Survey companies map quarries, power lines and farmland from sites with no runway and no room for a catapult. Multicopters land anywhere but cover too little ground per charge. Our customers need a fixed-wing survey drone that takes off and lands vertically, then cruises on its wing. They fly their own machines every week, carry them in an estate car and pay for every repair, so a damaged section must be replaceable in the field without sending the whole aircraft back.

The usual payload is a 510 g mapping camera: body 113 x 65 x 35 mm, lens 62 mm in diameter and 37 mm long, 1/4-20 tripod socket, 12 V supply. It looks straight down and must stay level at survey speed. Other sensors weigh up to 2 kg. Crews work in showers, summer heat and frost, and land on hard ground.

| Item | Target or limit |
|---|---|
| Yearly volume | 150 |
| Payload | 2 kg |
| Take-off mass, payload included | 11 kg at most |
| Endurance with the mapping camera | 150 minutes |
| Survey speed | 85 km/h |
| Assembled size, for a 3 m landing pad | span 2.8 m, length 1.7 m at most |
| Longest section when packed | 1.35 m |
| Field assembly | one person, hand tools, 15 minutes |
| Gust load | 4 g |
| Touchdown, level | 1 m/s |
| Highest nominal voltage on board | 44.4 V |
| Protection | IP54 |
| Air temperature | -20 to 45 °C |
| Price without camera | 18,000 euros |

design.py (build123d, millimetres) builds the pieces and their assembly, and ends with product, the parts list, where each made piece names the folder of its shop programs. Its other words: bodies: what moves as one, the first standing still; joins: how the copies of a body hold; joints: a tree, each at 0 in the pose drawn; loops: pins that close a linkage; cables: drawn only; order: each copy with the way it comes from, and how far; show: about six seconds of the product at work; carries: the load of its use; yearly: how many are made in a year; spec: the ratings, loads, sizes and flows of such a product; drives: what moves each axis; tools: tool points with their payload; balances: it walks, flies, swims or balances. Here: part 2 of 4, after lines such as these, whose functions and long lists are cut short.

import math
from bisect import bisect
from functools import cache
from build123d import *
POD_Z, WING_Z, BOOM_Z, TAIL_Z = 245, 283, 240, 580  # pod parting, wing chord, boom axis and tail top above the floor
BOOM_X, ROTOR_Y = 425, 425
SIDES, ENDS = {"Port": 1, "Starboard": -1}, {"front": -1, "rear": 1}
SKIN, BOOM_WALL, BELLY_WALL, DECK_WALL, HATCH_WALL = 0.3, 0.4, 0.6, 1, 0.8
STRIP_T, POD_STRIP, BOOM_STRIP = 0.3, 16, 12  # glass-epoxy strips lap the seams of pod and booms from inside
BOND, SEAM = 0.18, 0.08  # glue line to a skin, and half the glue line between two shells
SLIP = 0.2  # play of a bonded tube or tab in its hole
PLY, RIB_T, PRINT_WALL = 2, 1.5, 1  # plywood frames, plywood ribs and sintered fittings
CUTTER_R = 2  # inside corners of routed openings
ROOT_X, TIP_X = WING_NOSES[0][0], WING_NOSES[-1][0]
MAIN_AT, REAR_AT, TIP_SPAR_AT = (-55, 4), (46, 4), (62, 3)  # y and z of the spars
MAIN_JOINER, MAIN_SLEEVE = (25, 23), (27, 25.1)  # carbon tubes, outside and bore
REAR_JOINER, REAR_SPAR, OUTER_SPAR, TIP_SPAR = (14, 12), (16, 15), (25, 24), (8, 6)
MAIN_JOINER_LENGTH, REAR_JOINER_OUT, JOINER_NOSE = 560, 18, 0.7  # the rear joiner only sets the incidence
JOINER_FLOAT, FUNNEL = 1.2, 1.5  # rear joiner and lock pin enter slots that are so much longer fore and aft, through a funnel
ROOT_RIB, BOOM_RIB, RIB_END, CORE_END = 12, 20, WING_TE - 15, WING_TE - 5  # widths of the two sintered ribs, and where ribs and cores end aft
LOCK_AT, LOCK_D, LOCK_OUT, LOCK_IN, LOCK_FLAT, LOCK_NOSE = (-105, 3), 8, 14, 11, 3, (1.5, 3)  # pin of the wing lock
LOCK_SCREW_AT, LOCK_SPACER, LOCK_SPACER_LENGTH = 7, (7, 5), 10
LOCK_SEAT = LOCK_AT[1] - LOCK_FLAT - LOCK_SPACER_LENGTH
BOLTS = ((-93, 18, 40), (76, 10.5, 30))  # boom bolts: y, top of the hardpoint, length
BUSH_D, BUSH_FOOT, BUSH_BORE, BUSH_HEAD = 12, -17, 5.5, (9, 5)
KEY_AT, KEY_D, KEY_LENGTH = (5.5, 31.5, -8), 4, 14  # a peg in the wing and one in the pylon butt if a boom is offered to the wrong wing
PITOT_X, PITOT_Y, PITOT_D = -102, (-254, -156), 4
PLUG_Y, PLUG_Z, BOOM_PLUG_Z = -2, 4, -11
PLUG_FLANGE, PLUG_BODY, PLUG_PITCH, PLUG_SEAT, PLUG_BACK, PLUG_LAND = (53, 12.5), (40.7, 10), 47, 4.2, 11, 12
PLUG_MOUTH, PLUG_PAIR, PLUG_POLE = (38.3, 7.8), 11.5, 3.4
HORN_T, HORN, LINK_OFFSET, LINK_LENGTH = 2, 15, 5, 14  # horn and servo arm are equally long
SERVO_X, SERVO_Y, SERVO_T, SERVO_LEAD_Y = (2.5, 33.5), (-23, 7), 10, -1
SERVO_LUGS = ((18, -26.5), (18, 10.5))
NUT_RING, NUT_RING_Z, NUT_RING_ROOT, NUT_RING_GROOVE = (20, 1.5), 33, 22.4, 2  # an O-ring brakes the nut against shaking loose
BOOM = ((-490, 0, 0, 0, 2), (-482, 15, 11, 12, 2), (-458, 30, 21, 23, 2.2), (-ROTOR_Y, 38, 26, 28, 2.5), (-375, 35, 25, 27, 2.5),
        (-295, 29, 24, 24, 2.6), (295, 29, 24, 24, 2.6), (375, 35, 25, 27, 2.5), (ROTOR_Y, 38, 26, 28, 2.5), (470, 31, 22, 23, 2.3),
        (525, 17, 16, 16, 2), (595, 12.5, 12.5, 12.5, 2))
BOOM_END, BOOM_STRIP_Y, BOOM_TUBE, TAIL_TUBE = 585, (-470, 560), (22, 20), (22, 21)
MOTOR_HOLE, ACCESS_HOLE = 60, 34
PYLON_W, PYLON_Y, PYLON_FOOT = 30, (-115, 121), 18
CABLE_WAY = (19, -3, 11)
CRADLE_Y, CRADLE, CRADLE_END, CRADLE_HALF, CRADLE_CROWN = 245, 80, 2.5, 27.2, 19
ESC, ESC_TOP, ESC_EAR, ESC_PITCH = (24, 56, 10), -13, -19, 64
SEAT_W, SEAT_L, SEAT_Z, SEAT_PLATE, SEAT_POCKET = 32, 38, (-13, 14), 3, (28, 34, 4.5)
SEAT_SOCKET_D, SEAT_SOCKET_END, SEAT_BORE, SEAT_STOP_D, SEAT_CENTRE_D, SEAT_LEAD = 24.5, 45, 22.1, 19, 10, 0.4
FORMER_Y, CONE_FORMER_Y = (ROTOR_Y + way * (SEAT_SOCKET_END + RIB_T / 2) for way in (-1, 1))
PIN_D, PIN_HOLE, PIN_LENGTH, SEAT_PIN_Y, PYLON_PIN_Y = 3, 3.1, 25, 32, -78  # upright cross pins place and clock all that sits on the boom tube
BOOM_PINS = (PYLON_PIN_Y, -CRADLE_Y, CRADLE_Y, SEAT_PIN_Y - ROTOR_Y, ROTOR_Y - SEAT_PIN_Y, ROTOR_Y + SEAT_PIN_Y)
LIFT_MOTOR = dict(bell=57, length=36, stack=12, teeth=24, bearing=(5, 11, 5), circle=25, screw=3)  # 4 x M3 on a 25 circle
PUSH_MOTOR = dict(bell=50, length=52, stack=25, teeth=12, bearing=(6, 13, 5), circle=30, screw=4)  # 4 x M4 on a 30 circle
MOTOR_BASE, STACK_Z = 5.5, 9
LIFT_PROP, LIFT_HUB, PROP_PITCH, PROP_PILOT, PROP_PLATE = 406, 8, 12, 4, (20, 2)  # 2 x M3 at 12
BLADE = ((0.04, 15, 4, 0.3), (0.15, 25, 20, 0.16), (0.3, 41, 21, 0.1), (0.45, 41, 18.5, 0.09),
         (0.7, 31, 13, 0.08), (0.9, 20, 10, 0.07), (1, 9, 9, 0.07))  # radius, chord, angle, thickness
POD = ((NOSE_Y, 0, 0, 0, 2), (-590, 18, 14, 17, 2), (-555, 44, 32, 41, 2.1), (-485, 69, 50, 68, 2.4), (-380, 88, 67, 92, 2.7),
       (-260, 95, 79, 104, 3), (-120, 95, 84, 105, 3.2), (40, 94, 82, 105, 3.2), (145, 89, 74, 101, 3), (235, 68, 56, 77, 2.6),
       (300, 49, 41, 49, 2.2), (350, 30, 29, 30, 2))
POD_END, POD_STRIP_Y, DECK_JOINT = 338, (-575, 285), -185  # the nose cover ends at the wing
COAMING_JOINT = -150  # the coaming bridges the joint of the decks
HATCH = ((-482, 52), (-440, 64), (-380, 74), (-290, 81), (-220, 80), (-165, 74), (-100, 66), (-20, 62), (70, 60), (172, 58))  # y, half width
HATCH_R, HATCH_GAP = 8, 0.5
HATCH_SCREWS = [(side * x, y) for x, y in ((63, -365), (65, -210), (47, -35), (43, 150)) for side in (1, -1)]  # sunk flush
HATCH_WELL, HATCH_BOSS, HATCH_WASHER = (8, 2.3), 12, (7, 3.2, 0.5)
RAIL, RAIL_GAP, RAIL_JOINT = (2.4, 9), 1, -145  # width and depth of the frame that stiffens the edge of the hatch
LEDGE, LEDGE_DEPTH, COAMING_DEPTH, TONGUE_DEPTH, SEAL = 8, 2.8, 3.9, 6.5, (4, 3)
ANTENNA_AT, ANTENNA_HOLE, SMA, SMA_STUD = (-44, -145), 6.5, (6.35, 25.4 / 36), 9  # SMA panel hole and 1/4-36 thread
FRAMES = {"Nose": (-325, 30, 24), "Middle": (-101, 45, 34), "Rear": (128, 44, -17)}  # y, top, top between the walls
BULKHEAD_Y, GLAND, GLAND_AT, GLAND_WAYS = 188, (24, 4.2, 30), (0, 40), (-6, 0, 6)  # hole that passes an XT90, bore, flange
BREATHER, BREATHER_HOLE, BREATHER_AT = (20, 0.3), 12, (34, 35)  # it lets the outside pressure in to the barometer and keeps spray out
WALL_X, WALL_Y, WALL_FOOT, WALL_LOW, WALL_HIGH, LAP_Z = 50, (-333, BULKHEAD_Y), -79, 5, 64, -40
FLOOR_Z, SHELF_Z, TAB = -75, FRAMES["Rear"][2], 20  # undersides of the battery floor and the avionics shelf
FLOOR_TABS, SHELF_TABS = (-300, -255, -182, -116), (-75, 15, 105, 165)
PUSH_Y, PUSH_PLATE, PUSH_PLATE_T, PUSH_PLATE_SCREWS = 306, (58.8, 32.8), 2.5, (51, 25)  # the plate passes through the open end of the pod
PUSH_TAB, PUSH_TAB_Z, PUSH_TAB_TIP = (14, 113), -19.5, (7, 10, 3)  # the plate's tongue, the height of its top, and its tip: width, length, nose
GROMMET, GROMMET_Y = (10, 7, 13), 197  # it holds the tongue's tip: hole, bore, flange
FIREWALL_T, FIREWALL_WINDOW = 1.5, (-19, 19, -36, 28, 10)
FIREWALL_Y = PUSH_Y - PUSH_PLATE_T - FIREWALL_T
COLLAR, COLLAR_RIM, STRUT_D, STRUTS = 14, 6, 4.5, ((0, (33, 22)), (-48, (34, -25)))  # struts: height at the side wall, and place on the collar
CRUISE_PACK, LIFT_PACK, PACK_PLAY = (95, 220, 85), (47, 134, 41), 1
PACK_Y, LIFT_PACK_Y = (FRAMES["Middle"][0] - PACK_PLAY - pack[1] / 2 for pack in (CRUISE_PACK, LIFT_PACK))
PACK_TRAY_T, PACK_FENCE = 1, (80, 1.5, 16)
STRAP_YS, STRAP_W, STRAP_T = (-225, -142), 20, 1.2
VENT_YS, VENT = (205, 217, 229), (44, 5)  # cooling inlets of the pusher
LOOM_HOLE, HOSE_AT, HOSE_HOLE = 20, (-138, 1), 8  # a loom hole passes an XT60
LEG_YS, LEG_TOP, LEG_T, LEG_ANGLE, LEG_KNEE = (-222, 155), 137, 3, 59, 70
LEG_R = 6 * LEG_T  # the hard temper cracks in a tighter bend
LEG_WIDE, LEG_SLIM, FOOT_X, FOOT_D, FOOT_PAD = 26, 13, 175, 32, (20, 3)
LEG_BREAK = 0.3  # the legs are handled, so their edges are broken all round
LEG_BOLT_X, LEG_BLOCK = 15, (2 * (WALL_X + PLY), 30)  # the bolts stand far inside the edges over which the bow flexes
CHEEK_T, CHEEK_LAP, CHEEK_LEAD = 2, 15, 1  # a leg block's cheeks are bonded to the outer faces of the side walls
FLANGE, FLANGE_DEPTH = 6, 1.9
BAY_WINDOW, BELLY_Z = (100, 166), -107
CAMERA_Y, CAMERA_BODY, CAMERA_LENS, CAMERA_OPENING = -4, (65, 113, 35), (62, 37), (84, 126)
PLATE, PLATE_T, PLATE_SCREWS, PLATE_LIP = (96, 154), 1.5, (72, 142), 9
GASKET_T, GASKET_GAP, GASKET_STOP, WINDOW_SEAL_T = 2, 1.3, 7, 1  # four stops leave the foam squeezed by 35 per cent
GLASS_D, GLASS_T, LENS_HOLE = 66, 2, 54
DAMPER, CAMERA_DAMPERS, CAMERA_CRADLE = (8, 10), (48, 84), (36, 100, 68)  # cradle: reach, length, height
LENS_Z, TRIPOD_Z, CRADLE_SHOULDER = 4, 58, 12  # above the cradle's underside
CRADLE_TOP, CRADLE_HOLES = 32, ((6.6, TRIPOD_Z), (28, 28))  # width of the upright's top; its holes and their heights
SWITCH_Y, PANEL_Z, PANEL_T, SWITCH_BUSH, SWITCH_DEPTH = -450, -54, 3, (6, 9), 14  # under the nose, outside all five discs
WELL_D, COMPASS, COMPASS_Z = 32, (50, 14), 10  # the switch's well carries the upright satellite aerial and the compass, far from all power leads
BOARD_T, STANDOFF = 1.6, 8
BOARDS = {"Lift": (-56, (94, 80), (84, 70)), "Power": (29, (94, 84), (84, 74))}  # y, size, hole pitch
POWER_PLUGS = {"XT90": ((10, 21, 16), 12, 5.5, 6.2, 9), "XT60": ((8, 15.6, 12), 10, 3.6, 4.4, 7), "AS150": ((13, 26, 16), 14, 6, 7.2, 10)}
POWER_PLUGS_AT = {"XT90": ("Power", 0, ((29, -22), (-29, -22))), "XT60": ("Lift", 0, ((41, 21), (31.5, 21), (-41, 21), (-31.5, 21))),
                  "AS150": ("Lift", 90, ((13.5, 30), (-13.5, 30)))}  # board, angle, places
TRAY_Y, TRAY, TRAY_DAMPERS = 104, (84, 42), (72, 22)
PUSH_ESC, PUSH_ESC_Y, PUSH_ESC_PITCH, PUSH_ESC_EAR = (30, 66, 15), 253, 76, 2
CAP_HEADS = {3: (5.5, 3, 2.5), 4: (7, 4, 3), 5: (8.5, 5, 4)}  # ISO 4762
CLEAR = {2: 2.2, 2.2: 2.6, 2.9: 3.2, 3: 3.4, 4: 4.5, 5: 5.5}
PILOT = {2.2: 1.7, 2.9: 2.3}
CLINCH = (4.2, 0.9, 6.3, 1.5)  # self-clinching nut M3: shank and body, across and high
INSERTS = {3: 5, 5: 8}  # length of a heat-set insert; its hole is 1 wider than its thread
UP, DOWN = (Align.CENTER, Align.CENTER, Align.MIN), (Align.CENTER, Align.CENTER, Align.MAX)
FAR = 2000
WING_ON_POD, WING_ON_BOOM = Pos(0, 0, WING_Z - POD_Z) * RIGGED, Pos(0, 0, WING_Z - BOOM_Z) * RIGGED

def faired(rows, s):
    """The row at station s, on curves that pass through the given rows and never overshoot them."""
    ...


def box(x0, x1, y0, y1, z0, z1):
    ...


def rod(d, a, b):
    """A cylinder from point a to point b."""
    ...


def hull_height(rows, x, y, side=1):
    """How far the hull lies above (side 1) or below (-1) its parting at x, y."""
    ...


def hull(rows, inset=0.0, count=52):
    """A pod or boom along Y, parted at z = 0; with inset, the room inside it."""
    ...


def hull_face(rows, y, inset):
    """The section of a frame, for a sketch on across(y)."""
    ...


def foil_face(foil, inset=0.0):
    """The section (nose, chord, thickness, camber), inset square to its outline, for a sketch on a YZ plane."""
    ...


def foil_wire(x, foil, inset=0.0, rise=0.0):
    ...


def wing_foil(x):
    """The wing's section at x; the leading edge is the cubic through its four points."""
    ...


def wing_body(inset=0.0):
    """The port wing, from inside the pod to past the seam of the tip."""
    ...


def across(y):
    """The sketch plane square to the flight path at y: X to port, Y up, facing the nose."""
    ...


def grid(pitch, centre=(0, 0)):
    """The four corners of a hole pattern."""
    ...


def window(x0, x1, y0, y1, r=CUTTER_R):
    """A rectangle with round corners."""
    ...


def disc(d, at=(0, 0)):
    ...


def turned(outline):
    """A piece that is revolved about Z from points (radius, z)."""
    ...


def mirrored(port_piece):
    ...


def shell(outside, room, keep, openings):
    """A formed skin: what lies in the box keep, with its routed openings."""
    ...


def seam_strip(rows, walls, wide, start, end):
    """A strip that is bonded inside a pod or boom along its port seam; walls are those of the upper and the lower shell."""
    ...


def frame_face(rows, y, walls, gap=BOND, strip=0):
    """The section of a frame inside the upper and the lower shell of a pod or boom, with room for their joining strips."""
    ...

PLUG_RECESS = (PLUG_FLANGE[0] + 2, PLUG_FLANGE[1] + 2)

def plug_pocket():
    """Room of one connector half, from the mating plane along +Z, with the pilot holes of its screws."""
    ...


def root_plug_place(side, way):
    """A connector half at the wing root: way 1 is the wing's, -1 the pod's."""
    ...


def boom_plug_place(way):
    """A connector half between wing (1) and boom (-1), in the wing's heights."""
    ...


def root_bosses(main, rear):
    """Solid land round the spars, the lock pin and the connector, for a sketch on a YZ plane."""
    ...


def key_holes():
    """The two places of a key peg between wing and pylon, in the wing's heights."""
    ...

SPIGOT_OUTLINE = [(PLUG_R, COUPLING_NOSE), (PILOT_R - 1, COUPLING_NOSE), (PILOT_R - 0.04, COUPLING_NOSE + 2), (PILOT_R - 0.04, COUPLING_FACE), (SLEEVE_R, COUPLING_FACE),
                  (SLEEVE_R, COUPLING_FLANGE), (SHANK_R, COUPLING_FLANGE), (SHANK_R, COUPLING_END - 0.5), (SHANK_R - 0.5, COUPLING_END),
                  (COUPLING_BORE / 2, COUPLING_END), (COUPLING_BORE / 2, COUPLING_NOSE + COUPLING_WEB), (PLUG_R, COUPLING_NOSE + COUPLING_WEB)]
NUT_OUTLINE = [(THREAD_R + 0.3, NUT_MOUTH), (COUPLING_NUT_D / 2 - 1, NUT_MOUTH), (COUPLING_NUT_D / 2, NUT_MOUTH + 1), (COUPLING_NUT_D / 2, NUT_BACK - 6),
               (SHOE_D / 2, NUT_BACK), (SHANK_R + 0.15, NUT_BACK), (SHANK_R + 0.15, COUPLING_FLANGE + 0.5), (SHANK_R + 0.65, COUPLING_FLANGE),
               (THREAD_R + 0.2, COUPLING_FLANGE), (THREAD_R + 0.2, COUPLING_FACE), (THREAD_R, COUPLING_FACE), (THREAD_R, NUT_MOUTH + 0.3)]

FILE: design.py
def make_coupling_spigot():
    """Its long pilot enters before the connector does, and carries the tail while the nut is done up."""
    return turned(SPIGOT_OUTLINE)


def make_coupling_nut():
    """Knurled, and captive between the spigot's flange and the shoe."""
    blank = turned(NUT_OUTLINE)
    with BuildPart() as nut:
        add(blank)
        with Locations((0, 0, NUT_RING_Z)):
            Cylinder(NUT_RING_ROOT / 2, NUT_RING_GROOVE, mode=Mode.SUBTRACT)
    return nut.part


# ---------------------------------------------------------------- boom

def pylon_plan(grow=0.0):
    half = PYLON_W / 2 + grow
    nose, shoulder, tail = PYLON_Y[0] + PYLON_W / 2, BOLTS[1][0] + 4, PYLON_Y[1] + grow
    with BuildSketch() as plan:
        with BuildLine():
            ThreePointArc((half, nose), (0, nose - half), (-half, nose))
            Polyline((half, nose), (half, shoulder), (4 + grow, tail), (-4 - grow, tail), (-half, shoulder), (-half, nose))
        make_face()
        fillet([v for v in plan.vertices() if v.Y > nose + 1], 4 + grow)
    return plan.sketch


def boom_openings(face):
    if face > 0:
        return {f"{name} motor": disc(MOTOR_HOLE, (0, end * ROTOR_Y)) for name, end in ENDS.items()} | {"pylon": pylon_plan(BOND)}
    wide, long = ESC[0] / 2 + 0.5, ESC_PITCH / 2 + 4.5
    drains = {f"{name} drain and screw access": disc(ACCESS_HOLE, (0, end * ROTOR_Y)) for name, end in ENDS.items()}
    return drains | {f"{name} controller": window(-wide, wide, end * CRADLE_Y - long, end * CRADLE_Y + long) for name, end in ENDS.items()}


def boom_shell(face):
    return shell(hull(BOOM), hull(BOOM, BOOM_WALL), box(-50, 50, -FAR, BOOM_END, face * SEAM, face * 50), boom_openings(face))


def make_upper_boom_shell():
    return boom_shell(1)


def make_lower_boom_shell():
    return boom_shell(-1)


def make_port_boom_strip():
    """Bonded in the lower shell; the upper shell slips over it"""
    return seam_strip(BOOM, (BOOM_WALL, BOOM_WALL), BOOM_STRIP, *BOOM_STRIP_Y)


def pin_hole(y):
    return rod(PIN_HOLE, (0, y, -PIN_LENGTH / 2 - 3), (0, y, PIN_LENGTH / 2 + 3))


def pinned_tube(size, start, end):
    """A length of carbon tube along the boom, drilled in a jig for its cross pins."""
    with BuildPart() as piece:
        with BuildSketch(across(end)):
            Circle(size[0] / 2)
            Circle(size[1] / 2, mode=Mode.SUBTRACT)
        extrude(amount=end - start)
        add([pin_hole(y) for y in BOOM_PINS if start < y < end], mode=Mode.SUBTRACT)
    return piece.part


def former_face(y):
    """A bulkhead of the boom, with the tube's hole and a cable way on each side."""
    x, z, d = CABLE_WAY
    with BuildSketch() as former:
        add(frame_face(BOOM, y, (BOOM_WALL, BOOM_WALL), strip=BOOM_STRIP))
        Circle((BOOM_TUBE[0] + SLIP) / 2, mode=Mode.SUBTRACT)
        with Locations((x, z), (-x, z)):
            Circle(d / 2, mode=Mode.SUBTRACT)
    return former.sketch


def boom_former(y):
    """A plywood former, cut to the boom's section at y."""
    with BuildPart() as former:
        with BuildSketch(across(0)):
            add(former_face(y))
        extrude(amount=RIB_T / 2, both=True)
    return former.part


def make_nacelle_former():
    """Stops on the socket of a motor seat"""
    return boom_former(FORMER_Y - RIB_T / 2)


def make_cone_former():
    """Carries the boom's tail cone on the tail tube, behind the rear motor's opening"""
    return boom_former(CONE_FORMER_Y + RIB_T / 2)


def make_controller_cradle():
    """Two bulkheads and a saddle under the tube, to which a speed controller is screwed"""
    with BuildPart() as cradle:
        with BuildSketch(across(CRADLE / 2), across(CRADLE_END - CRADLE / 2)):
            add(former_face(0))
            add(window(-CRADLE_HALF, CRADLE_HALF, -50, CRADLE_CROWN), mode=Mode.INTERSECT)  # flats leave room where the formed shells come out thick
        extrude(amount=CRADLE_END)
        add(box(-8, 8, -CRADLE / 2 + 1, CRADLE / 2 - 1, ESC_TOP + 0.2, ESC_TOP + 5))
        add([rod(BOOM_TUBE[0] + SLIP, (0, -CRADLE, 0), (0, CRADLE, 0)), pin_hole(0)], mode=Mode.SUBTRACT)
        with Locations(*[(0, way * ESC_PITCH / 2, ESC_EAR) for way in (1, -1)]):
            Cylinder(3.5, ESC_TOP + 1 - ESC_EAR, align=UP)
            Cylinder(PILOT[2.9] / 2, 7.2, align=UP, mode=Mode.SUBTRACT)
    return cradle.part


def make_pylon():
    """Two saddles on the boom tube, joined by a fairing that meets the wing and holds the connector and the key peg"""
    lift, inner = WING_Z - BOOM_Z, PYLON_W / 2 - 0.5
    land = (PLUG_Y - PLUG_RECESS[0] / 2, PLUG_Y + PLUG_RECESS[0] / 2 + 0.5, KEY_AT[1] + KEY_D)
    with BuildPart() as pylon:
        with BuildSketch(Plane.XY.offset(PYLON_FOOT)):
            add(pylon_plan())
            add(pylon_plan(-PRINT_WALL), mode=Mode.SUBTRACT)
        extrude(amount=lift - PYLON_FOOT)
        for (y, _, _), back in zip(BOLTS, (PYLON_PIN_Y + 5, BOLTS[1][0] + 9)):
            add(rod(BOOM_TUBE[0] + 5, (0, y - 11, 0), (0, back, 0)))
            add(WING_ON_BOOM * rod(BUSH_D + 5, (0, y, -lift), (0, y, 1)))  # each pillar joins its saddle over its whole section
            add(box(-inner, inner, y - 2, y + 1, PYLON_FOOT, lift))
        add(WING_ON_BOOM * box(-inner, inner, land[0], land[2], BOOM_PLUG_Z - PLUG_LAND, BOOM_PLUG_Z - PLUG_SEAT))
        add(WING_ON_BOOM * box(-inner, inner, land[1], land[2], BOOM_PLUG_Z - PLUG_SEAT, 0))
        with BuildPart(mode=Mode.SUBTRACT):
            with BuildSketch(Plane(WING_ON_BOOM * Pos(0, 0, -BOND / 2) * Plane.YZ.location)):
                add(foil_face(wing_foil(BOOM_X - PYLON_W / 2)))
                add(window(-200, 200, 0.5, 50))
            extrude(amount=PYLON_W, both=True)
        for y, top, length in BOLTS:
            add(WING_ON_BOOM * rod(BUSH_D + 0.3, (0, y, BUSH_FOOT), (0, y, 0)), mode=Mode.SUBTRACT)
            add(WING_ON_BOOM * rod(5 + 1, (0, y, top - BUSH_HEAD[1] - length - 1.5), (0, y, BUSH_FOOT)), mode=Mode.SUBTRACT)
        add([rod(BOOM_TUBE[0] + SLIP, (0, -FAR, 0), (0, FAR, 0)), pin_hole(PYLON_PIN_Y)], mode=Mode.SUBTRACT)
        add([WING_ON_BOOM * room for room in (boom_plug_place(-1) * plug_pocket(), *key_holes())], mode=Mode.SUBTRACT)
    return pylon.part


def motor_holes(motor):
    """The four screws of a motor's base."""
    return grid([motor["circle"] * math.sqrt(0.5)] * 2)


def motor_seat(ends):
    """A block that is open below for the motor's screws, with a cross-pinned socket for a carbon tube at the given ends"""
    with BuildPart() as seat:
        add(box(-SEAT_W / 2, SEAT_W / 2, -SEAT_L / 2, SEAT_L / 2, *SEAT_Z))
        for end in ends:
            add(rod(SEAT_SOCKET_D, (0, end * SEAT_L / 2, 0), (0, end * SEAT_SOCKET_END, 0)))
            add(rod(SEAT_BORE, (0, end * SEAT_L / 2, 0), (0, end * SEAT_SOCKET_END, 0)), mode=Mode.SUBTRACT)
            add(rod(SEAT_STOP_D, (0, 0, 0), (0, end * SEAT_SOCKET_END, 0)), mode=Mode.SUBTRACT)
            chamfer([e for e in seat.faces().sort_by(Axis.Y)[-(end > 0)].edges() if e.radius < SEAT_BORE / 2 + 0.1], SEAT_LEAD)
            add(pin_hole(end * SEAT_PIN_Y), mode=Mode.SUBTRACT)
        with BuildSketch(Plane.XY.offset(SEAT_Z[1] - SEAT_PLATE)):
            RectangleRounded(*SEAT_POCKET)
        extrude(amount=-50, mode=Mode.SUBTRACT)
        with BuildSketch():
            Circle(SEAT_CENTRE_D / 2)
            with Locations(*motor_holes(LIFT_MOTOR)):
                Circle(CLEAR[3] / 2)
        extrude(amount=50, mode=Mode.SUBTRACT)
    return seat.part


def make_front_motor_seat():
    return motor_seat([1])


def make_rear_motor_seat():
    return motor_seat([1, -1])


def make_propeller_plate():
    with BuildPart() as plate:
        with BuildSketch():
            Circle(PROP_PLATE[0] / 2)
            with GridLocations(PROP_PITCH, 0, 2, 1):
                Circle(CLEAR[3] / 2, mode=Mode.SUBTRACT)
        extrude(amount=PROP_PLATE[1])
    return plate.part


# ---------------------------------------------------------------- pod

def in_pod(y, z):
    """Where a point of the wing's section lies in the pod's."""
    return tuple((WING_ON_POD * Pos(0, y, z)).position)[1:]


MAIN_IN_POD, REAR_IN_POD = in_pod(*MAIN_AT), in_pod(*REAR_AT)
FLANK_HOLES = [(MAIN_IN_POD, MAIN_SLEEVE[0] + 0.5), (REAR_IN_POD, REAR_JOINER[0] + 0.5), *[(in_pod(PLUG_Y + way * PLUG_PAIR, PLUG_Z), LOOM_HOLE) for way in (1, -1)]]
DECK_HOLES = [(side, at, d) for side in (1, -1) for at, d in FLANK_HOLES] + [(-1, in_pod(*HOSE_AT), HOSE_HOLE)]
POD_WALLS, DECK_LINING, BELLY_LINING = (DECK_WALL, BELLY_WALL), DECK_WALL + BOND, BELLY_WALL + BOND


def hatch_plan(grow=0.0):
    front, back = HATCH[0][0] - grow, HATCH[-1][0] + grow
    edge = [(half + grow, y) for y, half in [(front, HATCH[0][1]), *HATCH[1:-1], (back, HATCH[-1][1])]]
    with BuildSketch() as plan:
        with BuildLine():
            Spline(*edge)
            Spline(*[(-x, y) for x, y in edge])
            for x, y in (edge[0], edge[-1]):
                Line((x, y), (-x, y))
        make_face()
        fillet(plan.vertices(), HATCH_R + grow)
    return plan.sketch


def centred(size, y, grow=0.0, r=6):
    """A window on the centre line."""
    return window(-size[0] / 2 - grow, size[0] / 2 + grow, y - size[1] / 2 - grow, y + size[1] / 2 + grow, r + grow)


def belly_openings():
    vents = {f"vent {k}": centred(VENT, y, r=CUTTER_R) for k, y in enumerate(VENT_YS, 1)}
    blocks = {f"{name} leg block": centred(LEG_BLOCK, y, BOND) for name, y in zip(ENDS, LEG_YS)}
    return vents | blocks | {"payload bay": centred(BAY_WINDOW, CAMERA_Y, BOND), "switch well": disc(WELL_D + 2 * BOND, (0, SWITCH_Y))}


def deck_openings():
    return {"hatch opening": hatch_plan(HATCH_GAP)}


def on_hatch(x, y):
    """A place on the hatch, with Z square to it and X outboard."""
    dx, dy = (hull_height(POD, x + i, y + j) - hull_height(POD, x - i, y - j) for i, j in ((0.5, 0), (0, 0.5)))
    return Location(Plane((x, y, hull_height(POD, x, y)), Vector(1, 0, dx) * math.copysign(1, x), (-dx, -dy, 1)))


HATCH_SEATS = [on_hatch(*at) for at in HATCH_SCREWS]


def make_belly():
    return shell(hull(POD), hull(POD, BELLY_WALL), box(-200, 200, -FAR, POD_END, -200, -SEAM), belly_openings())


def make_nose_deck():
    """The nose cover runs back on both sides of the hatch. It is bonded on, as the hatch gives the way to the packs"""
    return shell(hull(POD), hull(POD, DECK_WALL), box(-200, 200, -FAR, DECK_JOINT - SEAM, SEAM, 200), deck_openings())


def make_rear_deck():
    blank = shell(hull(POD), hull(POD, DECK_WALL), box(-200, 200, DECK_JOINT + SEAM, POD_END, SEAM, 200), deck_openings())
    with BuildPart() as deck:
        add(blank)
        for side, at, d in DECK_HOLES:
            add(rod(d, (side * WALL_X, *at), (side * 200, *at)), mode=Mode.SUBTRACT)
    return deck.part


def make_port_pod_strip():
    """Bonded in the belly; the decks slip over it"""
    return seam_strip(POD, POD_WALLS, POD_STRIP, *POD_STRIP_Y)


@cache
def make_port_deck_strip():
    """Laps the joint of the two decks, between the pod's strip and the coaming"""
    top = hull_height(POD, faired(HATCH, DECK_JOINT)[1] + LEDGE, DECK_JOINT) - LEDGE / 2
    with BuildPart() as strip:
        add(hull(POD, DECK_LINING))
        add(box(0, 200, DECK_JOINT - POD_STRIP / 2, DECK_JOINT + POD_STRIP / 2, POD_STRIP / 2 + 0.5, top), mode=Mode.INTERSECT)
        add(hull(POD, DECK_LINING + STRIP_T), mode=Mode.SUBTRACT)
    return strip.part


def make_hatch():
    blank = shell(hull(POD), hull(POD, HATCH_WALL), box(-200, 200, HATCH[0][0] - 5, HATCH[-1][0] + 5, 10, 200), {})
    with BuildPart() as hatch:
        add(blank)
        extrude(hatch_plan(), amount=200, dir=(0, 0, 1), mode=Mode.INTERSECT)
        with Locations(*HATCH_SEATS):
            Cylinder(HATCH_WELL[0] / 2, 10, mode=Mode.SUBTRACT)
        with Locations(on_hatch(*ANTENNA_AT)):
            Cylinder(ANTENNA_HOLE / 2, 10, mode=Mode.SUBTRACT)
    return hatch.part


@cache
def hatch_sector(grow):
    """A wedge from the pod's axis whose flanks cut the deck squarely, grow outside the hatch's edge."""
    front, back = HATCH[0][0] - grow, HATCH[-1][0] + grow
    sections = []
    for k in range(17):
        y = front + (back - front) * k / 16
        half = faired(HATCH, y)[1]
        high = hull_height(POD, half, y)
        turn = math.atan2(high, half) - grow / math.hypot(high, half)
        x, z = 140 * math.cos(turn), 140 * math.sin(turn)
        sections.append(Wire.make_polygon([(0, y, 0), (x, y, z), (x, y, 160), (-x, y, 160), (-x, y, z)]))
    return Solid.make_loft(sections)


@cache
def coaming():
    """A stepped flange inside the decks, with a ledge for the seal and a lug for each screw of the hatch"""
    floor = RAIL[1] + INSERTS[3] + 1
    with BuildPart() as ring:
        add(hatch_sector(LEDGE))
        add(hull(POD, DECK_LINING), mode=Mode.INTERSECT)
        add(hull(POD, COAMING_DEPTH), mode=Mode.SUBTRACT)
        add(hatch_sector(-LEDGE), mode=Mode.SUBTRACT)
        add(hatch_sector(1.5).cut(hull(POD, LEDGE_DEPTH)), mode=Mode.SUBTRACT)
        for seat in HATCH_SEATS:
            add((seat * box(HATCH_BOSS / 2 + RAIL_GAP, 11, -4, 4, -floor, 0)).cut(hatch_sector(-LEDGE + 0.2)).intersect(hull(POD, LEDGE_DEPTH + 0.5)))
            add(seat * box(-4, 10, -4, 4, -floor, -RAIL[1]))
            add(seat * rod(3 + 1, (0, 0, 0), (0, 0, -floor - 1)), mode=Mode.SUBTRACT)
    return ring.part


def length_of(whole, y0, y1):
    """One of two pieces of a ring that is too long for the sintering machine."""
    with BuildPart() as piece:
        add(whole)
        add(box(-200, 200, y0, y1, 0, 200), mode=Mode.INTERSECT)
    return piece.part


def make_front_coaming():
    return length_of(coaming(), -FAR, COAMING_JOINT)


def make_rear_coaming():
    return length_of(coaming(), COAMING_JOINT, FAR)


def make_hatch_seal():
    """Foam tape at its free thickness, which hatch and ledge squeeze by a third"""
    (wide, thick), middle = SEAL, (HATCH_WALL + LEDGE_DEPTH) / 2
    with BuildPart() as seal:
        add(hatch_sector(wide + 1.5 - LEDGE))
        add(hull(POD, middle - thick / 2), mode=Mode.INTERSECT)
        add(hull(POD, middle + thick / 2), mode=Mode.SUBTRACT)
        add(hatch_sector(1.5 - LEDGE), mode=Mode.SUBTRACT)
    return seal.part


@cache
def hatch_frame():
    """Bonded inside the hatch: a rail along its edge, a tongue under the coaming, and bosses that stop on the lugs"""
    (wide, deep), (well, well_depth), lip = RAIL, HATCH_WELL, HATCH[0][0] + LEDGE + RAIL_GAP
    with BuildPart() as rail:
        add(hatch_sector(-LEDGE - RAIL_GAP))
        add(hatch_sector(-LEDGE - RAIL_GAP - wide), mode=Mode.SUBTRACT)
        add(hull(POD, deep), mode=Mode.SUBTRACT)
        with Locations(*HATCH_SEATS):
            Cylinder(HATCH_BOSS / 2, deep, align=DOWN)
        add(hull(POD, HATCH_WALL + BOND), mode=Mode.INTERSECT)
        add(box(-12, 12, lip - 8, lip + wide / 2, 0, 200).cut(hull(POD, TONGUE_DEPTH)).intersect(hull(POD, COAMING_DEPTH + BOND)))
        with Locations(*HATCH_SEATS):
            Cylinder(well / 2, well_depth, align=DOWN, mode=Mode.SUBTRACT)
            Cylinder(CLEAR[3] / 2, deep, align=DOWN, mode=Mode.SUBTRACT)
        for seat in HATCH_SEATS:
            add(seat * box(-12, 12, -8, 8, -2 * deep, -deep), mode=Mode.SUBTRACT)
    return rail.part


def make_front_hatch_frame():
    return length_of(hatch_frame(), -FAR, RAIL_JOINT)


def make_rear_hatch_frame():
    return length_of(hatch_frame(), RAIL_JOINT, FAR)


def frame(name):
    """A plywood frame, slotted from above for the two side walls, with its front face on y = 0; the front two are the end stops of the packs"""
    y, top, saddle = FRAMES[name]
    with BuildPart() as plate:
        with BuildSketch(across(0)):
            add(frame_face(POD, y if y < DECK_JOINT else y + PLY, POD_WALLS, BOND / 2 if name == "Rear" else BOND, POD_STRIP))
            add(window(-200, 200, top, 200), mode=Mode.SUBTRACT)
            with Locations((0, saddle)):
                Rectangle(2 * WALL_X, 200, align=(Align.CENTER, Align.MIN), mode=Mode.SUBTRACT)
            for side in (1, -1):
                add(window(side * (WALL_X - 8), side * (WALL_X + PLY + 14), WALL_LOW, 200), mode=Mode.SUBTRACT)
                with Locations((side * (WALL_X + PLY / 2), LAP_Z)):
                    Rectangle(PLY + SLIP, 200, align=(Align.CENTER, Align.MIN), mode=Mode.SUBTRACT)
                add(window(side * 60, side * 77, -44, -4, 7), mode=Mode.SUBTRACT)
            add(window(-36, 36, -86 if name == "Rear" else FLOOR_Z + 11, min(saddle - 12, -5), 8), mode=Mode.SUBTRACT)
        extrude(amount=-PLY)
    return plate.part


def make_nose_frame():
    return frame("Nose")


def make_middle_frame():
    return frame("Middle")


def make_rear_frame():
    return frame("Rear")


def make_bulkhead():
    """Shuts the packs and avionics off from the vented motor bay"""
    with BuildPart() as plate:
        with BuildSketch(across(0)):
            add(frame_face(POD, BULKHEAD_Y + RIB_T, POD_WALLS, BOND / 2, POD_STRIP))
            add(disc(GLAND[0], GLAND_AT), mode=Mode.SUBTRACT)
            add(disc(BREATHER_HOLE, BREATHER_AT), mode=Mode.SUBTRACT)
        extrude(amount=-RIB_T)
    return plate.part


def make_side_wall():
    """Carries the wing joiners down to the battery floor and the leg blocks, and aft to the struts of the pusher"""
    front, back = WALL_Y
    with BuildPart() as wall:
        with BuildSketch(Plane.YZ):
            Polygon((front, WALL_FOOT), (back - 16, WALL_FOOT), (back, -62), (back, WALL_LOW), (100, WALL_LOW), (REAR_AT[0] + 14, WALL_HIGH - 10), (-30, WALL_HIGH - 6),
                    (-46, WALL_HIGH), (MAIN_AT[0] - 20, WALL_HIGH), (-96, 30), (-96, WALL_LOW), (front, WALL_LOW), align=None)
            for y0, y1, z0, z1 in ((-314, -218, -63, -5), (-208, -110, -63, -5), (-90, 10, -70, -25), (20, 119, -70, -25), (139, 178, -60, -25), (-32, 30, -4, 50)):
                add(window(y0, y1, z0, z1, 10), mode=Mode.SUBTRACT)
            add(disc(MAIN_SLEEVE[0] + SLIP, MAIN_IN_POD), mode=Mode.SUBTRACT)
            add(disc(REAR_JOINER[0] + SLIP, REAR_IN_POD), mode=Mode.SUBTRACT)
            with Locations(*[(y, FLOOR_Z + PLY / 2) for y in FLOOR_TABS], *[(y, SHELF_Z + PLY / 2) for y in SHELF_TABS]):
                Rectangle(TAB + SLIP, PLY + SLIP, mode=Mode.SUBTRACT)
            with Locations(*[(y + PLY / 2, LAP_Z) for y, _, _ in FRAMES.values()]):
                Rectangle(PLY + SLIP, 100, align=(Align.CENTER, Align.MAX), mode=Mode.SUBTRACT)
        extrude(amount=PLY / 2, both=True)
    return wall.part


def tabbed_plan(front, back, tabs):
    """A floor behind one frame that reaches to y = back, with tabs into both side walls."""
    y0, y1 = FRAMES[front][0] + PLY + 0.1, back - 0.1
    with BuildSketch() as plan:
        with Locations((0, (y0 + y1) / 2)):
            Rectangle(2 * WALL_X, y1 - y0)
        with Locations(*[(0, y) for y in tabs]):
            Rectangle(2 * (WALL_X + PLY), TAB)
    return plan.sketch


def make_battery_floor():
    with BuildPart() as floor:
        with BuildSketch():
            add(tabbed_plan("Nose", FRAMES["Middle"][0], FLOOR_TABS))
            with Locations(*[(side * WALL_X, y) for side in (1, -1) for y in STRAP_YS]):
                Rectangle(2 * WALL_X - CRUISE_PACK[0], STRAP_W + 2, mode=Mode.SUBTRACT)
            for y0, y1 in ((-312, -241), (-209, -158)):
                add(window(-32, 32, y0, y1, 8), mode=Mode.SUBTRACT)
        extrude(amount=PLY)
    return floor.part


def make_pack_tray():
    """Lies on the cruise pack from frame to frame; its fence is the front stop of the lift packs"""
    (wide, long, _), (fence_w, fence_t, fence_h) = CRUISE_PACK, PACK_FENCE
    stop = LIFT_PACK_Y - LIFT_PACK[1] / 2 - PACK_PLAY - PACK_Y
    with BuildPart() as tray:
        with BuildSketch():
            RectangleRounded(wide, long, 5)
            add(window(-32, 32, 6 - long / 2, stop - 8, 6), mode=Mode.SUBTRACT)
            for side in (1, -1):
                add(window(side * 6, side * 38, stop + 8, long / 2 - 8, 6), mode=Mode.SUBTRACT)
        extrude(amount=PACK_TRAY_T)
        add(box(-fence_w / 2, fence_w / 2, stop - fence_t, stop, 0, fence_h))
        with BuildSketch(Plane.YZ.offset(fence_w / 2 - fence_t), Plane.YZ.offset(-fence_w / 2)):
            Polygon((2 - long / 2, 0), (stop, 0), (stop, fence_h), (2 - long / 2, 4), align=None)
        extrude(amount=fence_t)
    return tray.part


BOARD_HOLES = [at for y, _, pitch in BOARDS.values() for at in grid(pitch, (0, y))]
TRAY_HOLES = grid(TRAY_DAMPERS, (0, TRAY_Y))


def make_avionics_shelf():
    with BuildPart() as shelf:
        with BuildSketch():
            add(tabbed_plan("Middle", BULKHEAD_Y, SHELF_TABS))
            with Locations(*BOARD_HOLES, *TRAY_HOLES):
                Circle(CLEAR[3] / 2, mode=Mode.SUBTRACT)
            for half, y0, y1 in ((32, -88, -20), (32, -6, 82), (26, 92, 120)):
                add(window(-half, half, y0, y1, 8), mode=Mode.SUBTRACT)
        extrude(amount=PLY)
    return shelf.part

def make_autopilot_tray():
    with BuildPart() as tray:
        with BuildSketch():
            RectangleRounded(*TRAY, 6)
            with Locations(*grid(TRAY_DAMPERS)):
                Circle(CLEAR[3] / 2, mode=Mode.SUBTRACT)
        extrude(amount=PLY)
    return tray.part


def make_firewall():
    """Bonded on the rim of the motor bay frame; the pusher's controller, leads and cooling air pass through its window"""
    with BuildPart() as plate:
        with BuildSketch(across(0)):
            add(frame_face(POD, FIREWALL_Y + FIREWALL_T, POD_WALLS, BOND / 2))
            add(window(*FIREWALL_WINDOW), mode=Mode.SUBTRACT)
            with Locations(*grid(PUSH_PLATE_SCREWS)):
                Circle(CLINCH[0] / 2, mode=Mode.SUBTRACT)
            with Locations((0, -2)), GridLocations(72, 0, 2, 1):
                Circle(6.5, mode=Mode.SUBTRACT)
        extrude(amount=-FIREWALL_T)
    return plate.part


TONGUE_Z = PUSH_TAB_Z - PUSH_PLATE_T / 2


def make_motor_bay_frame():
    """A collar that laps the skins ahead of the firewall; four struts take the thrust to the side walls, and a cup steadies the pusher plate's tongue"""
    foot, x, hole = BULKHEAD_Y + RIB_T, WALL_X + PLY / 2, GROMMET[2] + 1
    heights = [z for z, _ in STRUTS]
    with BuildPart() as cage:
        for lining, z in ((DECK_LINING, 200), (BELLY_LINING, -200)):
            add(hull(POD, lining).intersect(box(-200, 200, FIREWALL_Y - COLLAR, FIREWALL_Y, -0.5, z)))
        add(hull(POD, DECK_LINING + PRINT_WALL).intersect(box(-200, 200, 0, FIREWALL_Y - 2, -200, 200)), mode=Mode.SUBTRACT)
        with BuildSketch(across(FIREWALL_Y)):
            add(hull_face(POD, FIREWALL_Y, COLLAR_RIM))
        extrude(amount=3, both=True, mode=Mode.SUBTRACT)
        with BuildSketch(across(foot)):
            for side in (1, -1):
                add(window(side * (x - 4), side * (x + 4), min(heights) - 4, max(heights) + 4))
            add(window(-x, x, TONGUE_Z - 3, TONGUE_Z + 3))
        extrude(amount=-RIB_T)
        add([rod(STRUT_D, (side * x, foot + 0.8, z), (side * at[0], FIREWALL_Y - 0.8, at[1])) for side in (1, -1) for z, at in STRUTS])
        for d, y0, y1, mode in ((hole + 3, foot, GROMMET_Y + RIB_T, Mode.ADD), (hole, foot + RIB_T, GROMMET_Y, Mode.SUBTRACT), (GROMMET[0], GROMMET_Y, FIREWALL_Y, Mode.SUBTRACT)):
            add(rod(d, (0, y0, TONGUE_Z), (0, y1, TONGUE_Z)), mode=mode)
    return cage.part


def pusher_plate_face():
    with BuildSketch() as face:
        RectangleRounded(*PUSH_PLATE, (PUSH_PLATE[0] - PUSH_PLATE_SCREWS[0]) / 2)
        for d, places in ((SEAT_CENTRE_D + 2, [(0, 0)]), (CLEAR[4], motor_holes(PUSH_MOTOR)), (CLEAR[3], grid(PUSH_PLATE_SCREWS))):
            with Locations(*places):
                Circle(d / 2, mode=Mode.SUBTRACT)
    return face.sketch


PUSH_TAB_HOLES = [PUSH_Y - PUSH_ESC_Y + way * PUSH_ESC_PITCH / 2 for way in (1, -1)]
TONGUE_TIP = [(PUSH_TAB[0] / 2, PUSH_TAB[1] - PUSH_TAB_TIP[1] - 2), (PUSH_TAB_TIP[0] / 2, PUSH_TAB[1] - PUSH_TAB_TIP[1]),
              (PUSH_TAB_TIP[0] / 2, PUSH_TAB[1] - 3), (PUSH_TAB_TIP[2] / 2, PUSH_TAB[1])]  # half widths and heights


def make_pusher_plate():
    """Carries the motor on z = 0 and its controller on a tongue, whose tip plugs into a grommet; with four screws undone, all three draw out aft"""
    thick, (wide, long), edge = PUSH_PLATE_T, PUSH_TAB, -PUSH_PLATE[1] / 2
    with BuildPart() as plate:
        with BuildSketch(Plane.YZ) as tongue:
            Polygon((PUSH_TAB_Z - thick, 0), (edge, 0), (edge, thick), (PUSH_TAB_Z, thick), (PUSH_TAB_Z, long), (PUSH_TAB_Z - thick, long), align=None)
            for corner, radius in (((PUSH_TAB_Z - thick, 0), 2 * thick), ((PUSH_TAB_Z, thick), thick)):
                fillet(tongue.vertices().sort_by_distance(corner)[0], radius)
        extrude(amount=wide / 2, both=True)
        with BuildSketch(across(0)):
            Polygon((wide / 2, 0), *TONGUE_TIP, *[(-x, z) for x, z in TONGUE_TIP[::-1]], (-wide / 2, 0), align=None)
        extrude(amount=50, mode=Mode.INTERSECT)
        extrude(pusher_plate_face(), amount=thick)
        for z in PUSH_TAB_HOLES:
            add(rod(CLEAR[3], (0, edge, z), (0, 2 * edge, z)), mode=Mode.SUBTRACT)
    return plate.part


def belly_flange(size, y):
    """A lip round a window of the belly, bonded to its inside."""
    with BuildPart() as lip:
        with BuildSketch(Plane.XY.offset(-50)):
            add(centred(size, y, FLANGE))
            add(centred(size, y, -0.6), mode=Mode.SUBTRACT)
        extrude(amount=-100)
        add(hull(POD, BELLY_LINING), mode=Mode.INTERSECT)
        add(hull(POD, FLANGE_DEPTH), mode=Mode.SUBTRACT)
    return lip.part


def leg_cheeks(y):
    """They stand on a leg block's flange, each with a ledge under its side wall and a lead-in for it"""
    inside, top, foot = WALL_X + PLY + BOND, WALL_FOOT + CHEEK_LAP, LEG_TOP - POD_Z
    with BuildPart() as cheeks:
        with BuildSketch(across(y)):
            Polygon((WALL_X, foot), (inside + CHEEK_T, foot), (inside + CHEEK_T, top), (inside + CHEEK_LEAD, top), (inside, top - 2 * CHEEK_LEAD),
                    (inside, WALL_FOOT), (WALL_X, WALL_FOOT), align=None)
        extrude(amount=LEG_BLOCK[1] / 2 + FLANGE, both=True)
        mirror(about=Plane.YZ)
        add(hull(POD, BELLY_LINING), mode=Mode.INTERSECT)
    return cheeks.part


def leg_block(y):
    """Passes through the belly and takes the landing load from a leg bow to both side walls"""
    foot = LEG_TOP - POD_Z
    with BuildPart() as block:
        with BuildSketch(Plane.XY.offset(foot)):
            add(centred(LEG_BLOCK, y))
        extrude(amount=WALL_FOOT - foot)
        with BuildSketch(Plane.XY.offset(foot + 2)):
            add(centred((LEG_BLOCK[0] - 3, LEG_BLOCK[1]), y, -1.5))
            with Locations((0, y)), GridLocations(2 * LEG_BOLT_X, 0, 2, 1):
                Rectangle(1.6, LEG_BLOCK[1], mode=Mode.SUBTRACT)
        extrude(amount=50, mode=Mode.SUBTRACT)
        add(belly_flange(LEG_BLOCK, y))
        add(leg_cheeks(y))
        with Locations((LEG_BOLT_X, y, foot), (-LEG_BOLT_X, y, foot)):
            Cylinder(5 + 1, INSERTS[5] + 2.5, align=UP)
            Cylinder((5 + 1) / 2, INSERTS[5] + 1, align=UP, mode=Mode.SUBTRACT)
    return block.part


def make_front_leg_block():
    return leg_block(LEG_YS[0])


def make_rear_leg_block():
    return leg_block(LEG_YS[1])


LEG_DROP = LEG_TOP - LEG_T - FOOT_PAD[1]
LEG_ANKLE = LEG_KNEE + LEG_DROP / math.tan(math.radians(LEG_ANGLE))
LEG_LEAD = (LEG_R + LEG_T / 2) * math.tan(math.radians(LEG_ANGLE / 2))
LEG_SHIN = LEG_DROP / math.sin(math.radians(LEG_ANGLE)) - 2 * LEG_LEAD


def leg_section(wide):
    with BuildSketch() as section:
        Rectangle(wide, LEG_T)
        chamfer(section.vertices(), LEG_BREAK)
    return section.sketch


def make_leg_bow():
    wide, slim, bend = leg_section(LEG_WIDE), leg_section(LEG_SLIM), LEG_R + LEG_T / 2
    knee = Pos(LEG_KNEE - LEG_LEAD, 0, -LEG_T / 2) * Plane.YZ.location
    shin = Pos(LEG_KNEE, 0, -LEG_T / 2) * Rot(0, LEG_ANGLE, 0) * Pos(LEG_LEAD, 0, 0) * Plane.YZ.location
    ankle = Pos(LEG_ANKLE + LEG_LEAD, 0, -LEG_DROP - LEG_T / 2) * Plane.YZ.location
    with BuildPart() as bow:
        with Locations((FOOT_X, 0, -LEG_DROP)):
            Cylinder(FOOT_D / 2, LEG_T, align=DOWN)
        chamfer(bow.edges().filter_by(GeomType.CIRCLE), LEG_BREAK)
        split(bisect_by=Plane(ankle))
        extrude(ankle * slim, amount=FOOT_X - ankle.position.X)
        revolve((ankle * slim).faces(), Axis(ankle.position + (0, 0, bend), (0, 1, 0)), LEG_ANGLE)
        loft([shin * wide, shin * Pos(0, 0, LEG_SHIN) * slim], ruled=True)
        revolve((knee * wide).faces(), Axis(knee.position - (0, 0, bend), (0, 1, 0)), LEG_ANGLE)
        extrude(knee * wide, amount=-knee.position.X)
        with Locations((LEG_BOLT_X, 0)):
            Cylinder(CLEAR[5] / 2, LEG_T, align=DOWN, mode=Mode.SUBTRACT)
        mirror(about=Plane.YZ)
    return bow.part


PLATE_HOLES = grid(PLATE_SCREWS, (0, CAMERA_Y))


def make_payload_frame():
    """A flat seat in the belly for the payload plate"""
    with BuildPart() as seat:
        with BuildSketch(Plane.XY.offset(BELLY_Z)):
            add(centred(BAY_WINDOW, CAMERA_Y))
        extrude(amount=12)
        with BuildSketch(Plane.XY.offset(BELLY_Z + 2)):
            add(centred(BAY_WINDOW, CAMERA_Y, -PRINT_WALL))
        extrude(amount=12, mode=Mode.SUBTRACT)
        add(belly_flange(BAY_WINDOW, CAMERA_Y))
        with Locations(*[(*at, BELLY_Z) for at in PLATE_HOLES]):
            Cylinder(4.5, INSERTS[3] + 1, align=UP)
        with Locations(*[(*at, BELLY_Z - GASKET_GAP) for at in PLATE_HOLES]):
            Cylinder(GASKET_STOP / 2, GASKET_GAP, align=UP)
            Cylinder((3 + 1) / 2, INSERTS[3] + 1, align=UP, mode=Mode.SUBTRACT)
        extrude(centred(CAMERA_OPENING, CAMERA_Y), amount=-200, mode=Mode.SUBTRACT)
    return seat.part


def make_switch_well():
    """Sinks the arming switch's lever inside the nose, and carries the compass on three legs above it"""
    r, wall = WELL_D / 2, 1.2
    with BuildPart() as well:
        with Locations((0, SWITCH_Y, -50)):
            Cylinder(r + FLANGE, 50, align=DOWN)
        add(hull(POD, BELLY_LINING), mode=Mode.INTERSECT)
        add(hull(POD, FLANGE_DEPTH), mode=Mode.SUBTRACT)
        with Locations((0, SWITCH_Y, COMPASS_Z)):
            Cylinder(r, 150, align=DOWN)
        add(hull(POD), mode=Mode.INTERSECT)
        with Locations((0, SWITCH_Y, COMPASS_Z)):
            Cylinder(r + FLANGE, wall, align=DOWN)
            Cylinder(r - wall, COMPASS_Z - PANEL_Z - PANEL_T, align=DOWN, mode=Mode.SUBTRACT)
        with Locations((0, SWITCH_Y, PANEL_Z)):
            Cylinder(r - wall, 50, align=DOWN, mode=Mode.SUBTRACT)
            Cylinder(SWITCH_BUSH[0] / 2 + 0.25, 20, mode=Mode.SUBTRACT)
            with Locations((0, 0, PANEL_T + 3)), PolarLocations(r, 3, 90):
                Box(r, 20, COMPASS_Z - PANEL_Z - PANEL_T - 8, align=UP, mode=Mode.SUBTRACT)
    return well.part


def payload_sheet(outline, opening, holes, d):
    with BuildSketch() as sheet:
        add(outline)
        add(opening, mode=Mode.SUBTRACT)
        with Locations(*holes):
            Circle(d / 2, mode=Mode.SUBTRACT)
    return sheet.sketch


def payload_plate_face(wide):
    return payload_sheet(Rectangle(wide, PLATE[1]), disc(LENS_HOLE + 2), grid(PLATE_SCREWS) + grid(CAMERA_DAMPERS), CLEAR[3])


def make_payload_plate():
    """Both long edges are turned down, so that it stays flat on its gasket between the screws"""
    face, half, t = payload_plate_face(PLATE[0]), PLATE[0] / 2, PLATE_T
    with BuildPart() as plate:
        with BuildSketch(across(0)):
            with BuildLine():
                CenterArc((half, -t), t, 0, 90)
                CenterArc((half, -t), 2 * t, 0, 90)
                Line((half, 0), (half, t))
                Polyline((half + t, -t), (half + t, t - PLATE_LIP), (half + 2 * t, t - PLATE_LIP), (half + 2 * t, -t))
            make_face()
        extrude(amount=PLATE[1] / 2, both=True)
        mirror(about=Plane.YZ)
        extrude(face, amount=t)
    return plate.part


def make_payload_gasket():
    face = payload_sheet(centred(PLATE, 0), centred(CAMERA_OPENING, 0), grid(PLATE_SCREWS), GASKET_STOP + 0.6)
    with BuildPart() as gasket:
        extrude(face, amount=GASKET_T)
    return gasket.part


def make_window_seal():
    return tube((GLASS_D, LENS_HOLE + 2), WINDOW_SEAL_T)  # bonded to plate and glass


def make_camera_cradle():
    """An angle on four dampers; the camera's tripod socket (1/4-20) is screwed to its upright"""
    reach, long, high = CAMERA_CRADLE
    face = CAMERA_BODY[0] / 2
    with BuildPart() as cradle:
        with BuildSketch(across(0)):
            Polygon((-reach, 0), (face + PLATE_T, 0), (face + PLATE_T, high), (face, high), (face, PLATE_T), (-reach, PLATE_T), align=None)
        extrude(amount=long / 2, both=True)
        bends = cradle.edges().filter_by(Axis.Y).filter_by(lambda e: e.center().X > 0 and e.center().Z < high / 2).sort_by(Axis.Z)
        fillet(bends[0], 2 * PLATE_T)
        fillet(cradle.edges().filter_by(Axis.Y).sort_by_distance((face, 0, PLATE_T))[0], PLATE_T)
        with BuildSketch(Plane.YZ):
            Polygon((-long / 2, 0), (long / 2, 0), (long / 2, CRADLE_SHOULDER), (CRADLE_TOP / 2, high), (-CRADLE_TOP / 2, high), (-long / 2, CRADLE_SHOULDER), align=None)
            for d, z in CRADLE_HOLES:
                add(disc(d, (0, z)), mode=Mode.SUBTRACT)
        extrude(amount=2 * reach, both=True, mode=Mode.INTERSECT)
        with BuildSketch():
            Circle(LENS_HOLE / 2)
            with Locations(*grid(CAMERA_DAMPERS)):
                Circle(CLEAR[3] / 2)
        extrude(amount=PLATE_T, mode=Mode.SUBTRACT)
    return cradle.part


@cache
def make_port_root_stub():
    """Fairs the wing into the pod, and holds the joiners, the wing lock and the pod's connector."""
    screw = (ROOT_X - LOCK_SCREW_AT, LOCK_AT[0])
    with BuildPart() as stub:
        add(wing_body())
        add(box(0, ROOT_X - GASKET_GAP, -FAR, FAR, -50, 50), mode=Mode.INTERSECT)
        with BuildPart(mode=Mode.SUBTRACT):
            with BuildSketch(Plane.YZ.offset(ROOT_X - GASKET_GAP - PRINT_WALL)):
                add(foil_face(wing_foil(ROOT_X), PRINT_WALL))
                add(window(RIB_END, FAR, -50, 50), mode=Mode.SUBTRACT)
                add(root_bosses(MAIN_SLEEVE[0], REAR_JOINER[0]), mode=Mode.SUBTRACT)
                add(window(LOCK_AT[0] - 7.5, LOCK_AT[0] + 7.5, -50, LOCK_AT[1] + 7), mode=Mode.SUBTRACT)
            extrude(amount=-ROOT_X, mode=Mode.ADD)
            add(box(0, ROOT_X - PLUG_LAND, PLUG_Y - PLUG_RECESS[0] / 2 - 3, PLUG_Y + PLUG_RECESS[0] / 2 + 3, PLUG_Z - 10, PLUG_Z + 10))
        add(WING_ON_POD.inverse() * hull(POD, -0.1), mode=Mode.SUBTRACT)
        for at, d in ((MAIN_AT, MAIN_SLEEVE[0]), (REAR_AT, REAR_JOINER[0])):
            add(rod(d + SLIP, (0, *at), (FAR, *at)), mode=Mode.SUBTRACT)
        with BuildSketch(Plane.YZ.offset(ROOT_X - LOCK_OUT - 1)):  # blind, so that no rain gets past the pin
            with Locations(LOCK_AT):
                SlotOverall(LOCK_D + 3 * SLIP + JOINER_FLOAT, LOCK_D + 3 * SLIP)
        extrude(amount=FAR, mode=Mode.SUBTRACT)
        add(root_plug_place(1, -1) * plug_pocket(), mode=Mode.SUBTRACT)
        for d, top in ((9, LOCK_SEAT), (LOCK_SPACER[0] + SLIP, LOCK_AT[1])):
            add(rod(d, (*screw, -50), (*screw, top)), mode=Mode.SUBTRACT)
    return stub.part


def make_root_gasket():
    """A ring along the edge of a root stub, at its free thickness; the wing's spar stops on the pod's sleeve before the foam is crushed"""
    with BuildPart() as gasket:
        with BuildSketch(Plane.YZ):
            add(foil_face(wing_foil(ROOT_X), 0.5))
            add(foil_face(wing_foil(ROOT_X), 3.3), mode=Mode.SUBTRACT)
        extrude(amount=GASKET_T)
    return gasket.part


def make_starboard_root_stub():
    """With a socket for the pitot in its leading edge."""
    plain, nose = mirrored(make_port_root_stub()), wing_foil(ROOT_X)[0]
    with BuildPart() as stub:
        add(plain)
        add(rod(PITOT_D + 3.5, (PITOT_X, nose - 3, 0), (PITOT_X, nose + 14, 0)))
        add(rod(PITOT_D + SLIP, (PITOT_X, PITOT_Y[0], 0), (PITOT_X, PITOT_Y[1], 0)), mode=Mode.SUBTRACT)
    return stub.part


def circuit_board(name):
    _, size, pitch = BOARDS[name]
    with BuildPart() as board:
        with BuildSketch():
            Rectangle(*size)
            with Locations(*grid(pitch)):
                Circle(1.6, mode=Mode.SUBTRACT)
            for kind, (on, angle, places) in POWER_PLUGS_AT.items():
                if on == name:
                    _, _, pole, hole, _ = POWER_PLUGS[kind]
                    with Locations(*[Pos(*at) * Rot(0, 0, angle) for at in places]), GridLocations(0, 2 * pole, 1, 2):
                        Circle(hole / 2, mode=Mode.SUBTRACT)
        extrude(amount=BOARD_T)
    return board.part


def make_lift_board():
    """Puts the two lift packs in series, measures them, feeds each lift motor through a fuse, and makes the standby rails"""
    return circuit_board("Lift")


def make_power_board():
    """Feeds the pusher from the cruise pack, and makes the 5, 7.4 and 12 V rails from it or from the standby rail"""
    return circuit_board("Power")


# ---------------------------------------------------------------- bought parts

def tube(size, length):
    """Outside and bore, from z = 0 up."""
    return turned([(size[1] / 2, 0), (size[0] / 2, 0), (size[0] / 2, length), (size[1] / 2, length)])


def joiner(size, length):
    """A tube along Z about its middle, with both ends chamfered."""
    (outside, bore), half = (d / 2 for d in size), length / 2
    return turned([(bore, -half), (outside - JOINER_NOSE, -half), (outside, 3 * JOINER_NOSE - half), (outside, half - 3 * JOINER_NOSE), (outside - JOINER_NOSE, half), (bore, half)])


def block(size, r=2):
    """A cased unit that stands on z = 0."""
    with BuildPart() as case:
        Box(*size, align=UP)
        fillet(case.edges().filter_by(Axis.Z), r)
    return case.part


def screw(heads, d, length):
    across_head, high, key = heads[d]
    with BuildPart() as piece:
        Cylinder(across_head / 2, high, align=UP)
        fillet(piece.edges().sort_by(Axis.Z)[-1], high * (0.1 if heads is CAP_HEADS else 0.7))
        Cylinder(d / 2, length, align=DOWN)
        with BuildSketch(Plane.XY.offset(high)):
            RegularPolygon(key / 2, 6, major_radius=False)
        extrude(amount=-high * 0.6, mode=Mode.SUBTRACT)
    return piece.part


def hexagon(d, flats, high):
    """A nut or standoff."""
    with BuildPart() as piece:
        with BuildSketch():
            RegularPolygon(flats / 2, 6, major_radius=False)
            Circle(d / 2, mode=Mode.SUBTRACT)
        extrude(amount=high)
    return piece.part


def insert(d):
    return tube((d + 1, d), -INSERTS[d])


def motor_base(motor):
    """The foot, and the hub that holds both bearings."""
    _, outside, wide = motor["bearing"]
    top = STACK_Z + motor["stack"] + 4
    body = turned([(outside / 2, 0), (motor["bell"] / 2 - 4, 0), (motor["bell"] / 2 - 4, MOTOR_BASE), (outside / 2 + 2.5, MOTOR_BASE), (outside / 2 + 2.5, top),
                   (outside / 2, top), (outside / 2, top - wide), (outside / 2 - 1, top - wide), (outside / 2 - 1, 1.5 + wide), (outside / 2, 1.5 + wide)])
    with BuildPart() as base:
        add(body)
        with Locations(*motor_holes(motor)):
            Cylinder(motor["screw"] / 2, MOTOR_BASE, align=UP, mode=Mode.SUBTRACT)
    return base.part


def motor_stator(motor):
    """The wound teeth on their yoke."""
    r, hub = motor["bell"] / 2 - 3.5, motor["bearing"][1] / 2 + 2.5
    with BuildPart() as stator:
        with BuildSketch(Plane.XY.offset(STACK_Z)):
            Circle(r)
            Circle(hub, mode=Mode.SUBTRACT)
            with PolarLocations(r, motor["teeth"]):
                Rectangle(r * 0.8, 1.2, mode=Mode.SUBTRACT)
        extrude(amount=motor["stack"])
    return stator.part


def motor_bell(motor):
    """The steel ring with its magnets."""
    r, top = motor["bell"] / 2, STACK_Z + motor["stack"] + 3
    return turned([(r - 1.2, MOTOR_BASE + 0.5), (r, MOTOR_BASE + 0.5), (r, top), (r - 1.2, top), (r - 1.2, top - 3), (r - 3.1, top - 3), (r - 3.1, STACK_Z), (r - 1.2, STACK_Z)])


def motor_cap(motor, stud, stud_length, holes=()):
    """The vented end of the bell, with the shaft, its retaining ring and the propeller's seat."""
    r, rim, seat, shaft = motor["bell"] / 2, STACK_Z + motor["stack"] + 3, motor["length"], motor["bearing"][0] / 2 - 0.02
    body = turned([(0, 0.5), (shaft + 0.9, 0.5), (shaft + 0.9, 1.45), (shaft, 1.45), (shaft, rim + 1.05), (shaft + 0.9, rim + 1.05), (shaft + 0.9, rim + 4), (r - 10, rim + 4),
                   (r - 2.5, rim + 1), (r - 2.5, rim), (r, rim), (r, rim + 3), (r - 8, rim + 7), (10, rim + 8), (10, seat), (stud / 2, seat),
                   (stud / 2, seat + stud_length), (0, seat + stud_length)])
    with BuildPart() as cap:
        add(body)
        with PolarLocations(r - 11, 6):
            Cylinder(3.5, 2 * seat, mode=Mode.SUBTRACT)
        for x in holes:
            add(rod(3, (x, 0, seat - 5.5), (x, 0, seat)), mode=Mode.SUBTRACT)
    return cap.part


def bearing_heights(motor):
    return 1.5, STACK_Z + motor["stack"] + 4 - motor["bearing"][2]


def propeller(d, hub, bore, sense, pitch=1.0, holes=()):
    """Two twisted blades along X; with sense 1 it lifts along +Z when it turns anticlockwise."""
    fine = 3  # the sections are drawn enlarged, which thins their trailing edge
    wires = [foil_wire(0, (-0.4 * chord * fine, chord * fine, thick, 0.03)).transform_geometry(Matrix([[1, 0, 0, f * d / 2], [0, 1 / fine, 0, 0], [0, 0, 1 / fine, 0]]))
             .rotate(Axis.X, -angle * pitch) for f, chord, angle, thick in BLADE]
    blade = Pos(0, 0, hub / 2) * Solid.make_loft(wires)
    blade = blade.mirror(Plane.XZ) if sense > 0 else blade
    with BuildPart() as prop:
        Cylinder(13, hub, align=UP)
        with PolarLocations(0, 2):
            add(blade)
        Cylinder((bore + 0.1) / 2, 3 * hub, mode=Mode.SUBTRACT)
        for x in holes:
            add(rod(3.2, (x, 0, -1), (x, 0, hub + 1)), mode=Mode.SUBTRACT)
    return prop.part


def make_servo_case():
    with BuildPart() as case:
        add(box(*SERVO_X, *SERVO_Y, -SERVO_T / 2, SERVO_T / 2))
        fillet(case.edges().filter_by(Axis.X), 1)
        with BuildSketch():
            with Locations(*SERVO_LUGS):
                RectangleRounded(8, 7.4, 1)
                Circle(CLEAR[2.2] / 2, mode=Mode.SUBTRACT)
        extrude(amount=1, both=True)
        add(rod(5.1, (0, 0, 0), (SERVO_X[0] + 7, 0, 0)), mode=Mode.SUBTRACT)
        add(rod(7.1, (SERVO_X[0] + 5, 0, 0), (SERVO_X[0] + 7, 0, 0)), mode=Mode.SUBTRACT)
    return case.part


def make_servo_arm():
    """The output shaft with the arm that is screwed onto its 25-tooth spline."""
    with BuildPart() as arm:
        with BuildSketch(Plane.YZ):
            Circle(4)
            Polygon((-4, 0), (-2.6, -HORN), (2.6, -HORN), (4, 0), align=None)
            add(disc(5.2, (0, -HORN)))
            add(disc(CLEAR[2], (0, -HORN)), mode=Mode.SUBTRACT)
        extrude(amount=HORN_T / 2, both=True)
        add(rod(5, (0, 0, 0), (SERVO_X[0] + 6, 0, 0)))
        add(rod(7, (SERVO_X[0] + 5.05, 0, 0), (SERVO_X[0] + 6.95, 0, 0)))
    return arm.part


def make_link_ball():
    face = LINK_OFFSET - HORN_T / 2
    stud = turned([(0, 0), (1.3, 0), (1.3, face - 1), (2, face - 1), (2, face), (1, face), (1, face + 4.5), (0, face + 4.5)])
    with BuildPart() as ball:
        Sphere(2.4)
        add(stud)
    return ball.part
